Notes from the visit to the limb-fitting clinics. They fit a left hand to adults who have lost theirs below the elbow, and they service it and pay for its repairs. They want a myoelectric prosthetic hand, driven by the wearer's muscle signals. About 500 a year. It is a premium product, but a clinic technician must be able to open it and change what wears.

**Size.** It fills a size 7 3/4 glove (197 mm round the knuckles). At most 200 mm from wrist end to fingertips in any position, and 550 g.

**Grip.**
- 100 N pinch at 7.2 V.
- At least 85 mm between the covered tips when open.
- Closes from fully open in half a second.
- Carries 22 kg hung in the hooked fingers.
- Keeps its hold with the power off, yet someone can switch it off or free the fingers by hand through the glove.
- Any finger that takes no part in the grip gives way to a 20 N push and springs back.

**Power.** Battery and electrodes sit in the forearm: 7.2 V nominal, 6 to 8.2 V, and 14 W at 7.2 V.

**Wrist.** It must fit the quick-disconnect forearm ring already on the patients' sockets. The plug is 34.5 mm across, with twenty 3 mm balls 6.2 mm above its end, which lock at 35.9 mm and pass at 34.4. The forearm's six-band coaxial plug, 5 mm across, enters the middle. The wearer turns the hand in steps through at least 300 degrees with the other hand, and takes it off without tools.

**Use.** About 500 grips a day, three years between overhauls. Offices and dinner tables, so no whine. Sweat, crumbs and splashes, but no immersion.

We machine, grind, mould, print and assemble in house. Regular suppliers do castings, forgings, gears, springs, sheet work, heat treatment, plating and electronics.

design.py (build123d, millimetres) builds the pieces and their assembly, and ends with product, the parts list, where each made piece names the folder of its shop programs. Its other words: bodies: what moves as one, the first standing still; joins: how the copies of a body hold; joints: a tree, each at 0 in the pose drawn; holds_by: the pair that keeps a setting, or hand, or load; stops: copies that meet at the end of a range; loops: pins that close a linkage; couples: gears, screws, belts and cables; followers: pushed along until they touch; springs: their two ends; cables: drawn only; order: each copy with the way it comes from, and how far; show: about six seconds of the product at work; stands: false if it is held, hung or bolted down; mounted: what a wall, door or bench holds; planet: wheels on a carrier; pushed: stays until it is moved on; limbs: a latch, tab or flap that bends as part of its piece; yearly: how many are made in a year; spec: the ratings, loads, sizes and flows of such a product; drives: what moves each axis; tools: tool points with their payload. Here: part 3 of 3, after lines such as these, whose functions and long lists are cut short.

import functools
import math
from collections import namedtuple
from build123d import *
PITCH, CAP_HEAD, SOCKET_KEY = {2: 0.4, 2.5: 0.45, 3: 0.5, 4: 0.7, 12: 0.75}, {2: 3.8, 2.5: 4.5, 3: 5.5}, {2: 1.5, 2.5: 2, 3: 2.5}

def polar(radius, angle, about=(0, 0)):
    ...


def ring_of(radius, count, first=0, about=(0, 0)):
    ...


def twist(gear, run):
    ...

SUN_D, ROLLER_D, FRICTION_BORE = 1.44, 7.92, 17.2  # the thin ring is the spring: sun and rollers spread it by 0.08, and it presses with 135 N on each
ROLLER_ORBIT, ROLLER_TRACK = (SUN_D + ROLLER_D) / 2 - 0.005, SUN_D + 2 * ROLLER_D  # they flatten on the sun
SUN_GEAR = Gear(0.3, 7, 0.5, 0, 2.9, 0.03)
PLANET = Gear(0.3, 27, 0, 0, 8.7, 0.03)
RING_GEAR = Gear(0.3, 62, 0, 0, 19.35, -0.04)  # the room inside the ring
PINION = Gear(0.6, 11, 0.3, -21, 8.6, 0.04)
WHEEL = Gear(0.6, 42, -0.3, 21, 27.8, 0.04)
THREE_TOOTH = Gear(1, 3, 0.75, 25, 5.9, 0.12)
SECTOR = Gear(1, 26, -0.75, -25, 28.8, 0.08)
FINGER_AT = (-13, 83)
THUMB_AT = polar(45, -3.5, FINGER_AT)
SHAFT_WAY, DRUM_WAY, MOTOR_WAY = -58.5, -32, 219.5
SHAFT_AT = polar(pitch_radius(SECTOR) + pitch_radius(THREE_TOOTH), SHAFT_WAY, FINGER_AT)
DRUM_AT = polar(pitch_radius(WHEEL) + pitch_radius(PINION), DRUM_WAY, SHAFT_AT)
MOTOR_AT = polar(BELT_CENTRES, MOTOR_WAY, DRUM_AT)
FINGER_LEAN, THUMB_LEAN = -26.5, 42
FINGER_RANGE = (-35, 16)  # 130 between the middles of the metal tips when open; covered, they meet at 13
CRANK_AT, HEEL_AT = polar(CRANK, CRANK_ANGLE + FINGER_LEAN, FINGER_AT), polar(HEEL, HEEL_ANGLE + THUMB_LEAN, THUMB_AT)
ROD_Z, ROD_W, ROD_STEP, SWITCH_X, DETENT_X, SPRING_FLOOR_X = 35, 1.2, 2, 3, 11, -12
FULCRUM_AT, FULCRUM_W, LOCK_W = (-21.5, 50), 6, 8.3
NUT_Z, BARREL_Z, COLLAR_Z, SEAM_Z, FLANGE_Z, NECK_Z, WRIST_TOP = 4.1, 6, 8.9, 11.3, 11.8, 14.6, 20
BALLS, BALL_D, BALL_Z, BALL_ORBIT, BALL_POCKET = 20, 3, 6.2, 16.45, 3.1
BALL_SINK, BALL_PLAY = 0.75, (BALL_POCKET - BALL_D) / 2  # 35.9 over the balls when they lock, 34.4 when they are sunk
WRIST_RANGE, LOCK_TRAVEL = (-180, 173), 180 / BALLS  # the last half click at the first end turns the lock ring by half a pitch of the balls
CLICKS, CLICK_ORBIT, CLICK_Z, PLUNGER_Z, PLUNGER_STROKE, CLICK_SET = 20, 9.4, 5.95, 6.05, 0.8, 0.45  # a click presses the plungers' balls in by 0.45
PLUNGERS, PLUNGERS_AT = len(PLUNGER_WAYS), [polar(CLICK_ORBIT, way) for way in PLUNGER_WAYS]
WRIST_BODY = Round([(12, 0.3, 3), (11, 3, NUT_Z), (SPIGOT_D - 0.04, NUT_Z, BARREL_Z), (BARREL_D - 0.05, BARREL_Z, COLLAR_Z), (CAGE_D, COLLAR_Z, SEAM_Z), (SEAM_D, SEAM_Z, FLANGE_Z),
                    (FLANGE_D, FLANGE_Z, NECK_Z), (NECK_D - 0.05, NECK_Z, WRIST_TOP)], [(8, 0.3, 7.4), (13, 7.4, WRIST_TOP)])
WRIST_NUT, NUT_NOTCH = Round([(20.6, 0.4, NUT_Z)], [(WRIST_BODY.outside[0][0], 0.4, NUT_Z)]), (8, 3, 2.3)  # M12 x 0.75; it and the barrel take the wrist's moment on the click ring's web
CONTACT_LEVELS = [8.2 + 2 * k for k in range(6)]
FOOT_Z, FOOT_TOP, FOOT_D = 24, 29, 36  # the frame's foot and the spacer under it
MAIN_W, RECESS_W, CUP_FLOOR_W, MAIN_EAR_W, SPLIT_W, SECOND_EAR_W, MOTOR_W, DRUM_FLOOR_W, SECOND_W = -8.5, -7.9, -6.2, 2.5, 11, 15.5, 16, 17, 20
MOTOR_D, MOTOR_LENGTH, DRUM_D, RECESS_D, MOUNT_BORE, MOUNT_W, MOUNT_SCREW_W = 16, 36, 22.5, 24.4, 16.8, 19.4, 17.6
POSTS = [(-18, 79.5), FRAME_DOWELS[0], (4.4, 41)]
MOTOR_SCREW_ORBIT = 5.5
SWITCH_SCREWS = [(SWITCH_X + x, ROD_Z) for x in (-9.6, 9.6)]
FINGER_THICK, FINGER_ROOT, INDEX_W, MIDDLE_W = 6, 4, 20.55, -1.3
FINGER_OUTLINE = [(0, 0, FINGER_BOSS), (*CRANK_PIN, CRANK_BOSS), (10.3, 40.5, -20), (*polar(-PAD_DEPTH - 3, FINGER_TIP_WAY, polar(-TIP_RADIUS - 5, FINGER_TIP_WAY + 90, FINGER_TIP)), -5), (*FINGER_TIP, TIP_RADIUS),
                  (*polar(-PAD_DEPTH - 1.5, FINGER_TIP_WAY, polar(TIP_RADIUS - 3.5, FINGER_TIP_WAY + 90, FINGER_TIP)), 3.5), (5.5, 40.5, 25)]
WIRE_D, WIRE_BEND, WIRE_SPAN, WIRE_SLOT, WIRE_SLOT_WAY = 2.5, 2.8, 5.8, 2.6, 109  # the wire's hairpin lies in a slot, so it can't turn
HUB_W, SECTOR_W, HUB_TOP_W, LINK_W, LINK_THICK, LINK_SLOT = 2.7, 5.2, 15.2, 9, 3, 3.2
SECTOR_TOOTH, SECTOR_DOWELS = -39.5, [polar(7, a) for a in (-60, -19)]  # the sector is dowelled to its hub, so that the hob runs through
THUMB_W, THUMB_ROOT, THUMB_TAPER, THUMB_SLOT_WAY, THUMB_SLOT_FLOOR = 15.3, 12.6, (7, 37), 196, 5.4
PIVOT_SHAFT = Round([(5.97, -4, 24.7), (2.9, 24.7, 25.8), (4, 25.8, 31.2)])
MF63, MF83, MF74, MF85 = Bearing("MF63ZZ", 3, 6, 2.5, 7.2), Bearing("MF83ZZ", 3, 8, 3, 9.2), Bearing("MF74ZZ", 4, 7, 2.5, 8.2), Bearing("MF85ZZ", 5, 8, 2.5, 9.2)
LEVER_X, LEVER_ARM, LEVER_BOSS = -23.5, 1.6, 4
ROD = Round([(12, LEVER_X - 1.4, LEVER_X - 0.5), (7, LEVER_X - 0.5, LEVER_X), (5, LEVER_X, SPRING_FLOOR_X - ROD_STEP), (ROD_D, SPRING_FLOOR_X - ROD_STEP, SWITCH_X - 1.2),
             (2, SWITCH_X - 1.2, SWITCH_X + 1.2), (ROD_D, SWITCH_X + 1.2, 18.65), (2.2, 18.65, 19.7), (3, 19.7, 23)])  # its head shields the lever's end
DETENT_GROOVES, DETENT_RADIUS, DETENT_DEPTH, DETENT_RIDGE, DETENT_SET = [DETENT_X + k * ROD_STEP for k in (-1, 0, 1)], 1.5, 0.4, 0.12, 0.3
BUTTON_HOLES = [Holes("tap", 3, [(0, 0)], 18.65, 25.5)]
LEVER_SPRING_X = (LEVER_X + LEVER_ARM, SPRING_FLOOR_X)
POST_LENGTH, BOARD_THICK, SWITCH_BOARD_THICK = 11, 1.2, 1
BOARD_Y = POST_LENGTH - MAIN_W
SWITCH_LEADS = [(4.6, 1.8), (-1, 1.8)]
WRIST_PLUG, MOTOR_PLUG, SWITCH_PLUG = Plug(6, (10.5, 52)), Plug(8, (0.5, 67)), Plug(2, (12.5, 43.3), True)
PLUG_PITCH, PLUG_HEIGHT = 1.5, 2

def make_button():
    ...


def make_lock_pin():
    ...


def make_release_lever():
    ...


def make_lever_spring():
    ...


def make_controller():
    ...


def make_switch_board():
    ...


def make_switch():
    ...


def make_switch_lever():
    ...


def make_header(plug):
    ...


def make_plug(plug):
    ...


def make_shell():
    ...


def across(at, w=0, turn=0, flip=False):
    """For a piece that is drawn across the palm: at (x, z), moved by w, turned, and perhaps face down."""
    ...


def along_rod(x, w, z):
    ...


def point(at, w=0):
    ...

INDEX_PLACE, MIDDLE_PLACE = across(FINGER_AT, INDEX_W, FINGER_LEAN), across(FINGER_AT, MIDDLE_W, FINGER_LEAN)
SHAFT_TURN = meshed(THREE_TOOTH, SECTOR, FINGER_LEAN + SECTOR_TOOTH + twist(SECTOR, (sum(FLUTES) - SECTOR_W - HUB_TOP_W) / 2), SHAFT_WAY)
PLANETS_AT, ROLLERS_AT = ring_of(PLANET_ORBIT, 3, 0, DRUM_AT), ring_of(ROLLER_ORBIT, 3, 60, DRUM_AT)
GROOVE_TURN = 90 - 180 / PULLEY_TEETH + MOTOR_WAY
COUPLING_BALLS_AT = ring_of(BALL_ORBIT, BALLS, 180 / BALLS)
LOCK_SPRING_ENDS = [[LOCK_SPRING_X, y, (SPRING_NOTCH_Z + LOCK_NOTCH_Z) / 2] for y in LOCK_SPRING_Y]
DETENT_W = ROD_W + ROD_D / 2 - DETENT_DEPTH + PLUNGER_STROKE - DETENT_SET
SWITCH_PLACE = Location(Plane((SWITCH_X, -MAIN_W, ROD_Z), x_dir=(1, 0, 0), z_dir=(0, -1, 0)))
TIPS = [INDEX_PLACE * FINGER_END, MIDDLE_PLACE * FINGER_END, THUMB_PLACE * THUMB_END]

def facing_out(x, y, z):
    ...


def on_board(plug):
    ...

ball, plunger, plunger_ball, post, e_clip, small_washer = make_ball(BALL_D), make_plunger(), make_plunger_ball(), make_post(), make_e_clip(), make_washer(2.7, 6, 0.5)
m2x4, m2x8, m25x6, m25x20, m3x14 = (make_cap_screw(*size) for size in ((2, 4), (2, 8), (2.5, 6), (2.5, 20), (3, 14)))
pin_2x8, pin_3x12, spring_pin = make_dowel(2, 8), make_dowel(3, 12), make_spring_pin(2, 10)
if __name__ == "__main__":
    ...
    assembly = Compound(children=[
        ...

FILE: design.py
        along_rod(0, ROD_W, ROD_Z) * make_button(),  # Button-1
        across((DETENT_X, ROD_Z), DETENT_W, flip=True) * plunger,  # Plunger-5
        across((DETENT_X, ROD_Z), DETENT_W + DETENT_SET, flip=True) * plunger_ball,  # Plunger ball-5
        along_rod(LEVER_X, FULCRUM_W, FULCRUM_AT[1]) * make_release_lever(),  # Release lever-1
        across(FULCRUM_AT, SPLIT_W) * spring_pin,  # Fulcrum pin-1
        along_rod(0, LOCK_W, DRUM_AT[1]) * make_lock_pin(),  # Lock pin-1
        along_rod(LEVER_SPRING_X[0], ROD_W, ROD_Z) * make_lever_spring(),  # Lever spring-1
        SWITCH_PLACE * make_switch(),  # Switch-1
        SWITCH_PLACE * Pos(ROD_STEP, 0) * make_switch_lever(),  # Switch lever-1
        SWITCH_PLACE * Pos(0, 0, -SWITCH_BOARD_THICK) * make_switch_board(),  # Switch board-1
        *[across(at, MAIN_W - SWITCH_BOARD_THICK, flip=True) * m2x4 for at in SWITCH_SCREWS],  # Switch board screw
        *[across(at, MAIN_W, flip=True) * post for at in POSTS],  # Post
        facing_out(0, BOARD_Y, 0) * make_controller(),  # Controller-1
        *[across(at, -BOARD_Y - BOARD_THICK, flip=True) * m2x4 for at in POSTS],  # Controller screw
        on_board(WRIST_PLUG) * make_header(WRIST_PLUG),  # Wrist header-1
        on_board(WRIST_PLUG) * make_plug(WRIST_PLUG),  # Wrist plug-1
        on_board(MOTOR_PLUG) * make_header(MOTOR_PLUG),  # Motor header-1
        on_board(MOTOR_PLUG) * make_plug(MOTOR_PLUG),  # Motor plug-1
        on_board(SWITCH_PLUG) * make_header(SWITCH_PLUG),  # Switch header-1
        on_board(SWITCH_PLUG) * make_plug(SWITCH_PLUG),  # Switch plug-1
        make_shell(),  # Inner shell-1
    ])


# ---- The product

def made(names, material, finish):
    return {name: {"folder": name.lower().replace(" ", "_").replace("-", "_"), "material": material, "finish": finish} for name in names}


def copies(name, count=1, first=1):
    return [f"{name}-{k}" for k in range(first, count + 1)]


def ones(*names):
    return [f"{name}-1" for name in names]


def thread(male, d, start, end, at=(0, 0)):
    return {"male": male, "d": d, "pitch": PITCH[d], "from": [*at, start], "to": [*at, end]}


def bearing_rings(name, bearing, grams, inner=0.25):
    unit = f"flanged ball bearing {bearing.name}, {bearing.bore} x {bearing.outside} x {bearing.width}"
    return {f"{name} {ring}": {"bought": unit, "material": "bearing steel", "finish": "steel", "grams": round(grams * share, 2)} for ring, share in (("outer", 1 - inner), ("inner", inner))}


def connector(name, plug):
    unit = f"locking wire-to-board connector, 1.5 mm, {plug.ways} ways, 3 A"
    return {f"{name} {half}": {"bought": f"{unit}, {half}", "material": "PA6", "finish": "black plastic", "grams": round(0.03 * plug.ways + 0.05, 2)} for half in ("header", "plug")}


def hinge(name, on, at, **more):
    return {"name": name, "type": "hinge", "on": on, "moves": name, "at": point(at), "axis": [0, 1, 0], **more}


def slide(name, at, axis, travel, **more):
    return {"name": name, "type": "slide", "on": "hand", "moves": name, "at": list(at), "axis": axis, "range": list(travel), **more}


def put(names, way, travel=40, **more):
    return {"put": [names] if isinstance(names, str) else names, "from": list(way), "travel": travel, **more}


def lead(colour, *points, d=0.8):
    return {"d": d, "finish": f"{colour} plastic", "through": [["hand", list(p)] for p in points]}


def way_of(plug, k):
    """x of a plug's way; z of the plug's back."""
    return plug.at[0] + PLUG_PITCH * ((plug.ways - 1) / 2 - k) * (-1 if plug.under else 1), plug.at[1] - 3.9


def wrist_lead(k, colour):
    across_slot, (x, z) = 0.82 * (2.5 - k), way_of(WRIST_PLUG, k)
    return lead(colour, (0.8 * across_slot, 4.4, CONTACT_LEVELS[k]), (across_slot, 5.3, CONTACT_LEVELS[k] + 1), (across_slot, 5.5, WRIST_TOP), (across_slot, 10, FOOT_Z + 1),
                (across_slot, 13.5, FOOT_TOP + 2.5), (x - 6, 20.5, 33.5), (x - 0.5, PLUG_Y + 1.3, 39), (x, PLUG_Y, z - 3), (x, PLUG_Y, z))


def motor_lead(k, colour):
    out, (x, z) = MOTOR_AT[0] + 3.5 - k, way_of(MOTOR_PLUG, k)
    return lead(colour, (out, MOTOR_BACK_Y, MOTOR_AT[1] + 3), (out, MOTOR_BACK_Y + 2.5, MOTOR_AT[1] + 4.5), (x - 2, PLUG_Y + 2, z - 6), (x, PLUG_Y, z - 1), (x, PLUG_Y, z))


def switch_lead(k, colour):
    (x, z), (pad_x, pad_z), y = way_of(SWITCH_PLUG, k), SWITCH_LEADS[k], BOARD_Y - PLUG_HEIGHT / 2
    return lead(colour, (SWITCH_X + pad_x, SWITCH_BOARD_THICK - MAIN_W, ROD_Z + pad_z), (SWITCH_X + pad_x, 12, ROD_Z + pad_z), (x - 1.5, 15, z - 4.5 - 1.5 * k), (x, y, z - 2.5), (x, y, z))


PLUG_Y, MOTOR_BACK_Y = BOARD_Y + BOARD_THICK + PLUG_HEIGHT / 2, MOTOR_LENGTH - MOTOR_W
UP, DOWN, BACK, FRONT, BELT_SIDE, WHEEL_SIDE = (0, 0, 1), (0, 0, -1), (-1, 0, 0), (1, 0, 0), (0, -1, 0), (0, 1, 0)
GRASP = [8, -THUMB_W + FINGER_THICK / 2, 122]  # in the crook of the fingers
LOW_GEAR, FRICTION_RATIO = 1 + RING_GEAR.teeth / SUN_GEAR.teeth, 1 + ROLLER_TRACK / SUN_D
MOTOR = "brushless DC motor 16 x 36, 7.2 V, 1.2 ohm, 6.2 mN m/A, 11000 rpm unloaded, 7 mN m at 1.2 A without pause, with Hall sensors and leads"
PLUNGER, SWITCH = "ball plunger M4 x 9, slot, steel, reinforced spring, 12 to 22 N", "slide switch SP3T, 3 positions, 10.6 x 4.4, 2 mm travel, lever 4"
NEEDLES, THRUST = "drawn cup needle bearing HK0606, 6 x 10 x 6", "thrust ball bearing F6-12M, 6 x 12 x 4.5"
STEEL = {"material": "steel", "finish": "steel"}

PIECES = {
    **made(["Inner shell"], "silicone", "#daaf77 rubber"),
    **made(["Index pad", "Middle pad", "Thumb pad"], "silicone", "grey rubber"),
    **made(["Wrist body", "Wrist nut"], "aluminium 7075-T6", "#2c2d30 anodised aluminium"),
    **made(["Ball cage"], "aluminium 7075-T6", "#141416 anodised aluminium"),
    **made(["Main frame", "Second frame", "Finger", "Thumb", "Finger hub"], "aluminium 7075-T6", "aluminium"),
    **made(["Spacer", "Pinion support", "Input bracket", "Motor mount", "Pulley", "Button"], "aluminium 6061-T6", "aluminium"),
    **made(["Coaxial socket"], "acetal (POM)", "black plastic"),
    **made(["Grommet"], "PETG", "grey plastic"),
    **made(["Release lever", "Pivot shaft", "Thumb pin"], "stainless steel 303", "stainless steel"),
    **made(["Link", "Input washer", "Output washer", "Lever spring", "Lock spring"], "stainless steel 304", "stainless steel"),
    **made(["Finger wire"], "stainless spring steel 301", "stainless steel"),
    **made(["Click ring", "Lock ring", "Switch rod", "Lock pin"], "stainless steel 420", "stainless steel"),
    **made(["Sun shaft", "Roller", "Friction ring"], "bearing steel 100Cr6", "steel"),
    **made(["Drum", "Roller carrier", "Backlock hub", "Sun gear", "Planet", "Ring gear", "Planet cup", "Speed hub", "Output shaft", "Pinion", "Wheel", "Cross pin"], "alloy steel 42CrMo4", "steel"),
    **made(["Three-tooth shaft", "Sector"], "case-hardening steel 16MnCr5", "steel"),
    **made(["Backlock spring", "Drag spring", "Shift spring"], "spring steel", "steel"),
    **made(["Pivot bush", "Thumb bush", "Flanged bush", "Cup bush", "Drag collar", "Roller pin", "Planet pin"], "phosphor bronze", "bronze"),
    **made(["Contact"], "phosphor bronze", "gold"),
    **made(["Controller", "Switch board"], "FR4", "green plastic"),
    "Motor": {"bought": MOTOR, **STEEL, "grams": 29, "threads": [thread(False, 2, 0, -3, at) for at in ring_of(MOTOR_SCREW_ORBIT, 3)]},
    "Motor rotor": {"bought": MOTOR, **STEEL, "grams": 8},
    "Belt": {"bought": "timing belt round-tooth 2 mm, 3 wide, endless, 78 long, 39 teeth", "material": "rubber", "finish": "black rubber", "grams": 0.3, "flexible": True},
    **bearing_rings("Bearing 3x6", MF63, 0.34), **bearing_rings("Bearing 3x8", MF83, 0.77, 0.14), **bearing_rings("Bearing 4x7", MF74, 0.4), **bearing_rings("Bearing 5x8", MF85, 0.42),
    **{name: {"bought": unit, "material": "bearing steel", "finish": "steel", "grams": grams}
       for name, unit, grams in (("Needle bearing cup", NEEDLES, 0.9), ("Needle bearing needles", NEEDLES, 0.6), ("Thrust bearing seat", THRUST, 1.4), ("Thrust bearing washer", THRUST, 0.8))},
    "Shaft shim": {"bought": "shim ring 6 x 12 x 1, steel, DIN 988", **STEEL, "grams": 0.666},
    "Plunger": {"bought": PLUNGER, **STEEL, "grams": 0.67, "threads": [thread(True, 4, -9, 0)]},
    "Plunger ball": {"bought": PLUNGER, **STEEL, "grams": 0.064},
    "Switch": {"bought": SWITCH, **STEEL, "grams": 0.46},
    "Switch lever": {"bought": SWITCH, "material": "PA6", "finish": "black plastic", "grams": 0.04},
    **connector("Wrist", WRIST_PLUG), **connector("Motor", MOTOR_PLUG), **connector("Switch", SWITCH_PLUG),
    "Post": {"bought": "male-female hexagon standoff M2 x 11 + 3, 4 across flats, aluminium", "material": "aluminium", "finish": "aluminium", "grams": 0.41,
             "threads": [thread(True, 2, -0.6, -3), thread(False, 2, POST_LENGTH, POST_LENGTH - 4)]},
    "Shaft circlip": {"bought": "shaft circlip DIN 471 6 x 0.7, groove 5.7 x 0.8", "material": "spring steel", "finish": "blackened steel", "grams": 0.1, "flexible": True},
    **{name: {"bought": "slotted spring pin ISO 8752 2 x 10, heavy duty, 2.82 kN", "material": "spring steel", "finish": "oiled spring steel", "grams": 0.146, "flexible": True}
       for name in ("Wheel pin", "Fulcrum pin", "Pad pin")},
    "Stop pin": {"bought": "slotted spring pin ISO 8752 1.5 x 4, heavy duty, 1.58 kN", "material": "spring steel", "finish": "oiled spring steel", "grams": 0.033, "flexible": True},
    **{name: {"bought": "hardened dowel pin 3 m6 x 12, steel, ISO 8734", **STEEL, "grams": 0.66} for name in ("Sector dowel", "Heel pin")},
    **{name: {"bought": size} for size, names in {
        "BALL 3": ["Coupling ball"], "DIN6799 3.2": ["Thumb clip"], "ISO10511 M4": ["Pivot nut"], "ISO7089 M4": ["Pivot washer"], "ISO7089 M2.5": ["Cross pin washer"],
        "ISO4762 M2x4": ["Motor screw", "Switch board screw", "Controller screw"], "ISO4762 M2x8": ["Bracket screw", "Support screw"], "ISO4762 M2.5x6": ["Cross pin screw"],
        "ISO4762 M2.5x20": ["Frame screw"], "ISO4762 M3x14": ["Foot screw"], "ISO10642 M3x10": ["Pivot screw"], "ISO4026 M2x3": ["Pulley screw", "Wire screw"],
        "ISO4026 M2.5x3": ["Mount screw"], "ISO2338 2x8": ["Frame dowel"]}.items() for name in names},
}
for name in ("Backlock spring", "Drag spring", "Shift spring", "Contact"):
    PIECES[name]["flexible"] = True
for name, male, step in (("Pivot shaft", True, PIVOT_SHAFT.outside[-1]), ("Switch rod", True, ROD.outside[-1]), ("Wrist body", True, WRIST_BODY.outside[0]), ("Wrist nut", False, WRIST_NUT.inside[0])):
    PIECES[name]["threads"] = [thread(male, *step)]
PIECES["Button"]["threads"] = [thread(False, BUTTON_HOLES[0].d, BUTTON_HOLES[0].mouth, BUTTON_HOLES[0].floor)]

CLICK_BALLS, COUPLING_BALLS = [f"click ball {k + 1}" for k in range(PLUNGERS)], [f"coupling ball {k + 1}" for k in range(BALLS)]
# The drum, with its rings, washers and bearing, is listed with the hand, as the lock pin holds it; with the pin lifted it spins and frees the digits
# Roller carrier, backlock spring and hub are one body, though their dogs have a few degrees of play; so are cup, collar, its two springs and output shaft, which part in high gear
BODIES = {
    "coupling": ones("Click ring", "Ball cage", "Stop pin", "Lock spring"),
    "lock": ["Lock ring-1"],
    **{name: [f"Coupling ball-{k + 1}"] for k, name in enumerate(COUPLING_BALLS)},
    "hand": ones("Wrist body", "Wrist nut", "Coaxial socket", "Spacer", "Grommet", "Main frame", "Second frame", "Thrust bearing seat", "Bearing 3x8 outer", "Bearing 4x7 outer", "Bearing 5x8 outer", "Motor", "Motor mount", "Mount screw",
                 "Belt", "Input bracket", "Friction ring", "Input washer", "Drum", "Output washer", "Ring gear", "Pinion support", "Pivot shaft", "Pivot screw", "Pivot washer", "Pivot nut", "Thumb pin",
                 "Fulcrum pin", "Lever spring", "Switch", "Switch board", "Controller", "Wrist header", "Wrist plug", "Motor header", "Motor plug", "Switch header", "Switch plug", "Inner shell")
    + [copy for name, count in {"Plunger": 5, "Contact": 6, "Foot screw": 3, "Frame dowel": 2, "Frame screw": 3, "Bearing 3x6 outer": 2, "Needle bearing cup": 2, "Motor screw": 3, "Bracket screw": 2,
                                "Support screw": 2, "Thumb clip": 2, "Switch board screw": 2, "Post": 3, "Controller screw": 3}.items() for copy in copies(name, count)],
    **{name: [f"Plunger ball-{k + 1}"] for k, name in enumerate(CLICK_BALLS + ["detent ball"])},
    "fingers": ones("Sector", "Finger hub", "Pivot bush", "Cross pin", "Index pad", "Middle pad", "Finger wire", "Wire screw", "Flanged bush")
    + [copy for name in ("Finger", "Sector dowel", "Cross pin washer", "Cross pin screw", "Pad pin") for copy in copies(name, 2)],
    "link": ["Link-1"],
    "thumb": ones("Thumb", "Thumb bush", "Heel pin", "Thumb pad") + ["Pad pin-3"],
    "gear shaft": ones("Three-tooth shaft", "Wheel", "Wheel pin", "Shaft shim", "Shaft circlip", "Thrust bearing washer") + copies("Needle bearing needles", 2),
    "output": ones("Output shaft", "Pinion", "Shift spring", "Drag collar", "Drag spring", "Planet cup", "Cup bush", "Bearing 3x8 inner", "Bearing 4x7 inner") + copies("Planet pin", 3),
    **{f"planet {k}": [f"Planet-{k}"] for k in (1, 2, 3)},
    "backlock": ones("Sun gear", "Speed hub", "Backlock hub", "Backlock spring", "Roller carrier", "Bearing 5x8 inner") + copies("Roller pin", 3),
    **{f"roller {k}": [f"Roller-{k}"] for k in (1, 2, 3)},
    "input": ones("Sun shaft", "Pulley", "Pulley screw") + copies("Bearing 3x6 inner", 2),
    "rotor": ["Motor rotor-1", "Pulley-2", "Pulley screw-2"],
    "rod": ones("Switch rod", "Button"),
    "switch": ["Switch lever-1"],
    "release": ["Release lever-1"],
    "lock pin": ["Lock pin-1"],
}

# Every screw, plunger and post, the wrist nut and the button are set in thread locker, which the joins have no word for
# The drag spring is sprung on the speed hub, and the other two wrap springs press on their bores; none of them is joined
# Teeth, two-speed unit, bearings and wrist are greased; the friction stage and the backlock take a film of traction oil
PRESSED = [("Ball cage-1", "Click ring-1"), ("Stop pin-1", "Click ring-1"),
           *zip(copies("Needle bearing cup", 2), ones("Main frame", "Second frame")), ("Flanged bush-1", "Finger-1"), ("Thumb bush-1", "Thumb-1"), ("Heel pin-1", "Thumb-1"),
           *[("Pivot bush-1", copy) for copy in ("Finger-2", "Finger hub-1", "Sector-1")], *[(pin, "Finger hub-1") for pin in copies("Sector dowel", 2)],
           *zip(copies("Pad pin", 3), ("Finger-1", "Finger-2", "Thumb-1")), *[(pin, "Main frame-1") for pin in copies("Frame dowel", 2) + ["Fulcrum pin-1"]],
           *[(ring, "Sun shaft-1") for ring in copies("Bearing 3x6 inner", 2)], *[(ring, "Output shaft-1") for ring in ones("Bearing 3x8 inner", "Bearing 4x7 inner")], ("Bearing 5x8 inner-1", "Backlock hub-1"),
           ("Ring gear-1", "Drum-1"), ("Cup bush-1", "Planet cup-1"), ("Sun gear-1", "Backlock hub-1"), ("Sun gear-1", "Speed hub-1"),
           *[(pin, "Roller carrier-1") for pin in copies("Roller pin", 3)], *[(pin, "Planet cup-1") for pin in copies("Planet pin", 3)],
           ("Wheel pin-1", "Wheel-1"), ("Wheel pin-1", "Three-tooth shaft-1"), ("Coaxial socket-1", "Wrist body-1")]
SNAPPED = [("Shaft circlip-1", "Three-tooth shaft-1"), *[(clip, "Thumb pin-1") for clip in copies("Thumb clip", 2)],
           *[(f"{name} plug-1", f"{name} header-1") for name in ("Wrist", "Motor", "Switch")], *[(contact, "Coaxial socket-1") for contact in copies("Contact", len(CONTACT_LEVELS))]]
SOLDERED = [("Switch-1", "Switch board-1"), *[(f"{name} header-1", "Controller-1") for name in ("Wrist", "Motor", "Switch")]]


def group(name, first, *steps):
    return {"group": name, "steps": [{"put": [first]}, *steps]}


def rings(name, k=1):
    return [f"{name} outer-{k}", f"{name} inner-{k}"]


def needle_bearing(k):
    return [f"Needle bearing cup-{k}", f"Needle bearing needles-{k}"]


def pad_steps(name, k):
    return [put(f"{name} pad-1", Plane(TIPS[k - 1]).x_dir, 25), put(f"Pad pin-{k}", BELT_SIDE, 20)]


ORDER = [
    {"put": ["Main frame-1"]}, put(needle_bearing(1), WHEEL_SIDE), put(copies("Frame dowel", 2), BELT_SIDE),
    # Drum unit, built up from its output shaft in the open; a pin through the carrier backs the sun gear while that shaft's bearings are pressed on
    group("speed hub", "Speed hub-1", put("Sun gear-1", BELT_SIDE), put("Drag spring-1", BELT_SIDE), put("Drag collar-1", BELT_SIDE)),
    group("cup", "Planet cup-1", put("Cup bush-1", BELT_SIDE), put(copies("Planet pin", 3), BELT_SIDE)),
    group("drum", "Drum-1", put("Output washer-1", WHEEL_SIDE), put("Ring gear-1", WHEEL_SIDE)),
    group("hub", "Backlock hub-1", put(rings("Bearing 5x8"), WHEEL_SIDE)),
    group("carrier", "Roller carrier-1", put(copies("Roller pin", 3), BELT_SIDE)),
    group("drum unit", "Output shaft-1", *[put(part, BELT_SIDE) for part in ("Shift spring-1", "@speed hub", "@cup", copies("Planet", 3), "@drum", "@hub", "Backlock spring-1", "Input washer-1", "@carrier",
                                                                          "Friction ring-1", *copies("Roller", 3))]),
    put("@drum unit", BELT_SIDE), put(rings("Bearing 4x7"), WHEEL_SIDE), put("Three-tooth shaft-1", BELT_SIDE),
    # Digits, and the frame closed over them
    group("middle finger", "Finger hub-1", put("Sector-1", point(polar(1, FINGER_LEAN + SECTOR_TOOTH))), *[put(part, BELT_SIDE) for part in (copies("Sector dowel", 2), "Pivot bush-1")],
          put("Link-1", UP), put("Cross pin-1", BELT_SIDE),
          *[put(part, WHEEL_SIDE) for part in ("Finger-2", "Cross pin washer-2", "Cross pin screw-2")], *pad_steps("Middle", 2)),
    put("@middle finger", point(polar(-1, SHAFT_WAY))),
    group("thumb", "Thumb-1", put("Thumb bush-1", BELT_SIDE), *pad_steps("Thumb", 3)), put("@thumb", FRONT), put("Heel pin-1", BELT_SIDE),
    group("second half", "Second frame-1", put(needle_bearing(2), BELT_SIDE)),
    put("@second half", BELT_SIDE), put(copies("Frame screw", 3), WHEEL_SIDE), put("Shaft shim-1", BELT_SIDE), put("Shaft circlip-1", BELT_SIDE),
    put("Pivot shaft-1", BELT_SIDE), put("Pivot screw-1", WHEEL_SIDE), put("Thumb pin-1", BELT_SIDE), put(copies("Thumb clip", 2), UP, 12),
    group("index finger", "Finger-1", put("Flanged bush-1", WHEEL_SIDE), *pad_steps("Index", 1)),
    *[put(part, BELT_SIDE) for part in ("@index finger", "Cross pin washer-1", "Cross pin screw-1", "Pivot washer-1", "Pivot nut-1")],
    # Output gears, motor and belt
    put(ones("Thrust bearing seat", "Thrust bearing washer"), WHEEL_SIDE), put("Pinion-1", WHEEL_SIDE), put("Wheel-1", WHEEL_SIDE, 12, lead=360 / twist(WHEEL, 1), at=point(SHAFT_AT)), put("Wheel pin-1", point(polar(1, SHAFT_TURN)), 20),
    group("support", "Pinion support-1", put(rings("Bearing 3x8"), BELT_SIDE)), put("@support", WHEEL_SIDE), put(copies("Support screw", 2), WHEEL_SIDE),
    group("motor", "Motor mount-1", put(ones("Motor", "Motor rotor"), WHEEL_SIDE), put(copies("Motor screw", 3), BELT_SIDE)), put("@motor", WHEEL_SIDE, 50),
    put("Pulley-2", BELT_SIDE), put("Pulley screw-2", point(polar(1, GROOVE_TURN)), 8),
    group("input", "Sun shaft-1", put(rings("Bearing 3x6"), WHEEL_SIDE), put("Pulley-1", BELT_SIDE), put("Pulley screw-1", point(polar(1, GROOVE_TURN)), 8), put(rings("Bearing 3x6", 2), BELT_SIDE), put("Belt-1", WHEEL_SIDE)),
    *[put(part, BELT_SIDE) for part in ("@input", "Input bracket-1", copies("Bracket screw", 2))], put("Mount screw-1", point(polar(1, MOTOR_WAY)), 8),
    # Release and switch rod
    put("Lever spring-1", BACK), group("release", "Release lever-1", put("Lock pin-1", UP)), put("@release", BACK), put("Fulcrum pin-1", BELT_SIDE),
    put("Switch rod-1", BACK, 55), put("Button-1", FRONT), put(["Plunger-5", "Plunger ball-5"], BELT_SIDE),
    # Wrist
    group("socket", "Coaxial socket-1", put(copies("Contact", len(CONTACT_LEVELS)), WHEEL_SIDE, 15)),
    group("wrist body", "Wrist body-1", put(copies("Plunger", PLUNGERS) + copies("Plunger ball", PLUNGERS), UP), put("@socket", UP)),
    group("coupling", "Click ring-1", *[put(part, UP) for part in ("Stop pin-1", "Ball cage-1", "Lock spring-1", copies("Coupling ball", BALLS), "Lock ring-1")]),
    *[put(part, DOWN) for part in ("Spacer-1", "Grommet-1", "@wrist body", copies("Foot screw", 3), "@coupling", "Wrist nut-1")],
    # Boards, leads and shell
    group("switch", "Switch board-1", put(ones("Switch", "Switch lever"), BELT_SIDE)),
    group("controller", "Controller-1", put(ones("Wrist header", "Motor header"), WHEEL_SIDE), put("Switch header-1", BELT_SIDE)),
    *[put(part, WHEEL_SIDE) for part in ("@switch", copies("Switch board screw", 2), copies("Post", 3), "@controller", copies("Controller screw", 3))],
    {"put": ones("Wrist plug", "Motor plug"), "path": [[0, 0, -5], [0, 15, 0]]}, {"put": ["Switch plug-1"], "path": [[0, 0, -5], [20, 0, 0]]},
    put("Finger wire-1", WHEEL_SIDE), put("Wire screw-1", point(polar(1, WIRE_SLOT_WAY + 90 + FINGER_LEAN)), 12),
    {"put": ["Inner shell-1"], "in_place": "opened"},  # the shell has no seam: it is stretched over the digits from their tips
]

product = {
    "name": "Myoelectric hand, left, size 7 3/4, with quick-disconnect wrist",
    "yearly": 500,
    "pieces": PIECES,
    "bodies": BODIES,
    "joins": [[*pair, how] for how, pairs in (("press", PRESSED), ("snap", SNAPPED), ("solder", SOLDERED)) for pair in pairs],
    "joints": [
        {"name": "wrist", "type": "hinge", "on": "coupling", "moves": "hand", "at": [0, 0, BALL_Z], "axis": [0, 0, 1], "range": list(WRIST_RANGE), "holds_by": ["Plunger ball-1", "Click ring-1"]},
        {"name": "lock", "type": "hinge", "on": "coupling", "moves": "lock", "at": [0, 0, BALL_Z], "axis": [0, 0, 1], "range": [-LOCK_TRAVEL, 0]},
        *[slide(name, (x, y, BALL_Z), [x / BALL_ORBIT, y / BALL_ORBIT, 0], (-BALL_SINK - BALL_PLAY, BALL_PLAY), on="coupling") for name, (x, y) in zip(COUPLING_BALLS, COUPLING_BALLS_AT)],
        *[slide(name, (*at, PLUNGER_Z), [0, 0, 1], (-CLICK_SET, PLUNGER_STROKE - CLICK_SET)) for name, at in zip(CLICK_BALLS, PLUNGERS_AT)],
        hinge("fingers", "hand", FINGER_AT, range=list(FINGER_RANGE)),
        hinge("link", "fingers", CRANK_AT),
        hinge("thumb", "hand", THUMB_AT),
        hinge("gear shaft", "hand", SHAFT_AT),
        *[hinge(name, "hand", DRUM_AT) for name in ("output", "backlock", "input")],
        *[hinge(f"planet {k + 1}", "output", at) for k, at in enumerate(PLANETS_AT)],
        *[hinge(f"roller {k + 1}", "backlock", at) for k, at in enumerate(ROLLERS_AT)],
        hinge("rotor", "hand", MOTOR_AT),
        slide("rod", point((0, ROD_Z), ROD_W), [1, 0, 0], (-ROD_STEP, ROD_STEP), holds_by=["Plunger ball-5", "Switch rod-1"]),
        slide("detent ball", point((DETENT_X, ROD_Z), DETENT_W), [0, -1, 0], (-DETENT_SET, PLUNGER_STROKE - DETENT_SET)),
        slide("switch", point((SWITCH_X, ROD_Z)), [1, 0, 0], (-ROD_STEP, ROD_STEP)),
        hinge("release", "hand", FULCRUM_AT, range=[-11, 0]),
        slide("lock pin", point((LEVER_X, DRUM_AT[1]), LOCK_W), [1, 0, 0], (-2.2, 0)),
    ],
    "loops": [{"between": ["link", "thumb"], "at": point(HEEL_AT, LINK_W), "axis": [0, 1, 0]}],
    "couples": [  # in low gear; unloaded and in opening, the output turns with the backlock, ten times as fast
        {"follows": "gear shaft", "drive": "fingers", "ratio": -SECTOR.teeth / THREE_TOOTH.teeth, "between": ones("Three-tooth shaft", "Sector")},
        {"follows": "output", "drive": "gear shaft", "ratio": -WHEEL.teeth / PINION.teeth, "between": ones("Pinion", "Wheel")},
        *[{"follows": f"planet {k}", "drive": "output", "ratio": -RING_GEAR.teeth / PLANET.teeth, "between": [f"Planet-{k}", "Ring gear-1"], "planet": True} for k in (1, 2, 3)],
        {"follows": "backlock", "drive": "output", "ratio": LOW_GEAR, "between": ones("Sun gear", "Planet"), "planet": True},
        *[{"follows": f"roller {k}", "drive": "backlock", "ratio": -ROLLER_TRACK / ROLLER_D, "between": [f"Roller-{k}", "Sun shaft-1"], "friction": True, "planet": True} for k in (1, 2, 3)],
        {"follows": "input", "drive": "backlock", "ratio": FRICTION_RATIO, "between": ones("Sun shaft", "Roller"), "friction": True, "planet": True},
        {"follows": "rotor", "drive": "input", "between": ["Pulley-2", "Pulley-1"], "belt": "Belt-1"},
    ],
    "limbs": [  # the shell bends and stretches all over its knuckles and web, and the two small fingers lag
        {"name": "shell thumb", "of": "Inner shell-1", "box": [[32, -40, 72], [90, 25, 145]], "at": point(THUMB_AT), "axis": [0, 1, 0], "range": [-25, 45]},
        {"name": "shell fingers", "of": "Inner shell-1", "box": [[-40, -45, 97], [42, 55, 175]], "at": point(FINGER_AT), "axis": [0, 1, 0], "range": [-40, 20]},
    ],
    "followers": [
        *[{"joint": name, "between": [f"Plunger ball-{k + 1}", "Click ring-1"], "toward": -1} for k, name in enumerate(CLICK_BALLS)],
        {"joint": "lock", "between": ones("Lock ring", "Wrist body"), "pushed": True},
        *[{"joint": name, "between": [f"Coupling ball-{k + 1}", "Lock ring-1"], "pushed": True} for k, name in enumerate(COUPLING_BALLS)],
        {"joint": "detent ball", "between": ["Plunger ball-5", "Switch rod-1"], "toward": -1},
        {"joint": "switch", "between": ones("Switch lever", "Switch rod"), "pushed": True},
        {"joint": "release", "between": ones("Release lever", "Switch rod"), "pushed": True},
        {"joint": "lock pin", "between": ones("Lock pin", "Release lever"), "pushed": True},
        {"joint": "shell fingers", "between": ["shell fingers", "Index pad-1"], "pushed": True},
        {"joint": "shell thumb", "between": ["shell thumb", "Thumb pad-1"], "pushed": True},
    ],
    "stops": [  # the wrist ends on the lock ring's lug, when that ring lies on the stop pin
              *[{"joint": "wrist", "at": at, "between": ones("Lock ring", "Stop pin")} for at in WRIST_RANGE],
              *[{"joint": "lock", "at": at, "between": ones("Lock ring", "Stop pin")} for at in (-LOCK_TRAVEL, 0)],
              {"joint": "fingers", "at": FINGER_RANGE[0], "between": ones("Thumb", "Second frame")}, {"joint": "fingers", "at": FINGER_RANGE[1], "between": ["Finger-2", "Main frame-1"]},
              {"joint": "rod", "at": ROD_STEP, "between": ones("Switch rod", "Main frame")}, {"joint": "rod", "at": -ROD_STEP, "between": ones("Button", "Main frame")}],
    "springs": [{"copy": "Lever spring-1", "from": ["release", point((LEVER_SPRING_X[0], ROD_Z), ROD_W)], "to": ["hand", point((LEVER_SPRING_X[1], ROD_Z), ROD_W)]},
                {"copy": "Lock spring-1", "from": ["coupling", LOCK_SPRING_ENDS[0]], "to": ["lock", LOCK_SPRING_ENDS[1]]}],
    # Electrics
    # - Battery rail: 7.2 V (6 to 8.2 V), 1.9 A at most, from the forearm's battery through the coaxial plug, contacts 1 and 2 and the red and black wrist leads; a 2.5 A fuse on the controller.
    # - Switched rail: the battery rail behind a P-channel transistor. The slide switch pulls its gate low in the middle position only, so either end of the rod's travel cuts the drive (two switch leads).
    # - Logic rail: 3.3 V, 40 mA, from a regulator on the switched rail, for the processor, the radio and the Hall sensors.
    # - Motor: three phases from a bridge of six transistors, with a shunt that ends the grip at 1.85 A (stalled, the motor would take 4 A even on 6 V); three Hall sensors to the processor; all eight leads in the motor plug.
    # - Electrodes, in the forearm: fed from contact 3; their two signals come by contacts 4 and 5 through filters to the processor. Contact 6 is the fitter's data line.
    # - The brake is the backlock, which needs no current. The coaxial plug is the wrist's slip ring.
    # - Switched on after a release, the motor creeps until the lock pin has dropped into the drum.
    "cables": [*[wrist_lead(k, colour) for k, colour in enumerate(("red", "black", "orange", "white", "yellow", "blue"))],
               *[motor_lead(k, colour) for k, colour in enumerate(("yellow", "orange", "brown", "black", "green", "red", "blue", "grey"))],
               *[switch_lead(k, colour) for k, colour in enumerate(("white", "black"))]],
    # The torques are those of low gear, less drag and losses, at 1.6 A, which the motor bears for half of the time, and at 1.85 A (15 N m pinches with 100 N);
    # the speed is that of high gear, and the brake is the backlock
    "drives": [{"joint": "fingers", "by": ones("Motor", "Motor rotor"), "rated": 11, "peak": 15, "speed": 140, "brake": True}],
    "tools": [{"on": "Finger-2", "at": GRASP, "payload_kg": 22}],  # the load hangs in both fingers
    "order": ORDER,
    "show": [{"move": {"wrist": 36, "fingers": FINGER_RANGE[0]}, "seconds": 1.2}, {"move": {"fingers": 13}, "seconds": 1.5}, {"move": {"wrist": -90}, "seconds": 1.4},
             {"move": {"fingers": -15}, "seconds": 0.9}, {"move": {"wrist": 0, "fingers": 0}, "seconds": 1.2}],
    "stands": False,
    "mounted": ones("Click ring", "Ball cage"),  # the forearm keys the click ring's tabs and centres the cage; it takes a pull by the balls
    "spec": {"grams": 460, "volts": 7.2, "watts": 14, "size": [108, None, 168],
             "loads": [*[{"on": f"Finger-{k + 1}", "newtons": 108, "way": UP, "at": list((place * Pos(*FINGER_OUTLINE[-1][:2]) * Pos(-18, 0, FINGER_THICK / 2)).position)} for k, place in enumerate((INDEX_PLACE, MIDDLE_PLACE))],
                       {"on": "Thumb-1", "newtons": 100, "way": point(polar(1, THUMB_LEAN - 85)), "at": list(TIPS[2].position)},
                       *[{"on": f"Finger-{k + 1}", "newtons": 50, "way": point(polar(1, FINGER_LEAN + 160)), "at": list(TIPS[k].position)} for k in (0, 1)],
                       {"on": "Finger-2", "newtons": 216, "way": BACK, "at": list((MIDDLE_PLACE * Pos(*FINGER_OUTLINE[-1][:2]) * Pos(-18, 0, FINGER_THICK / 2)).position)}]},
}
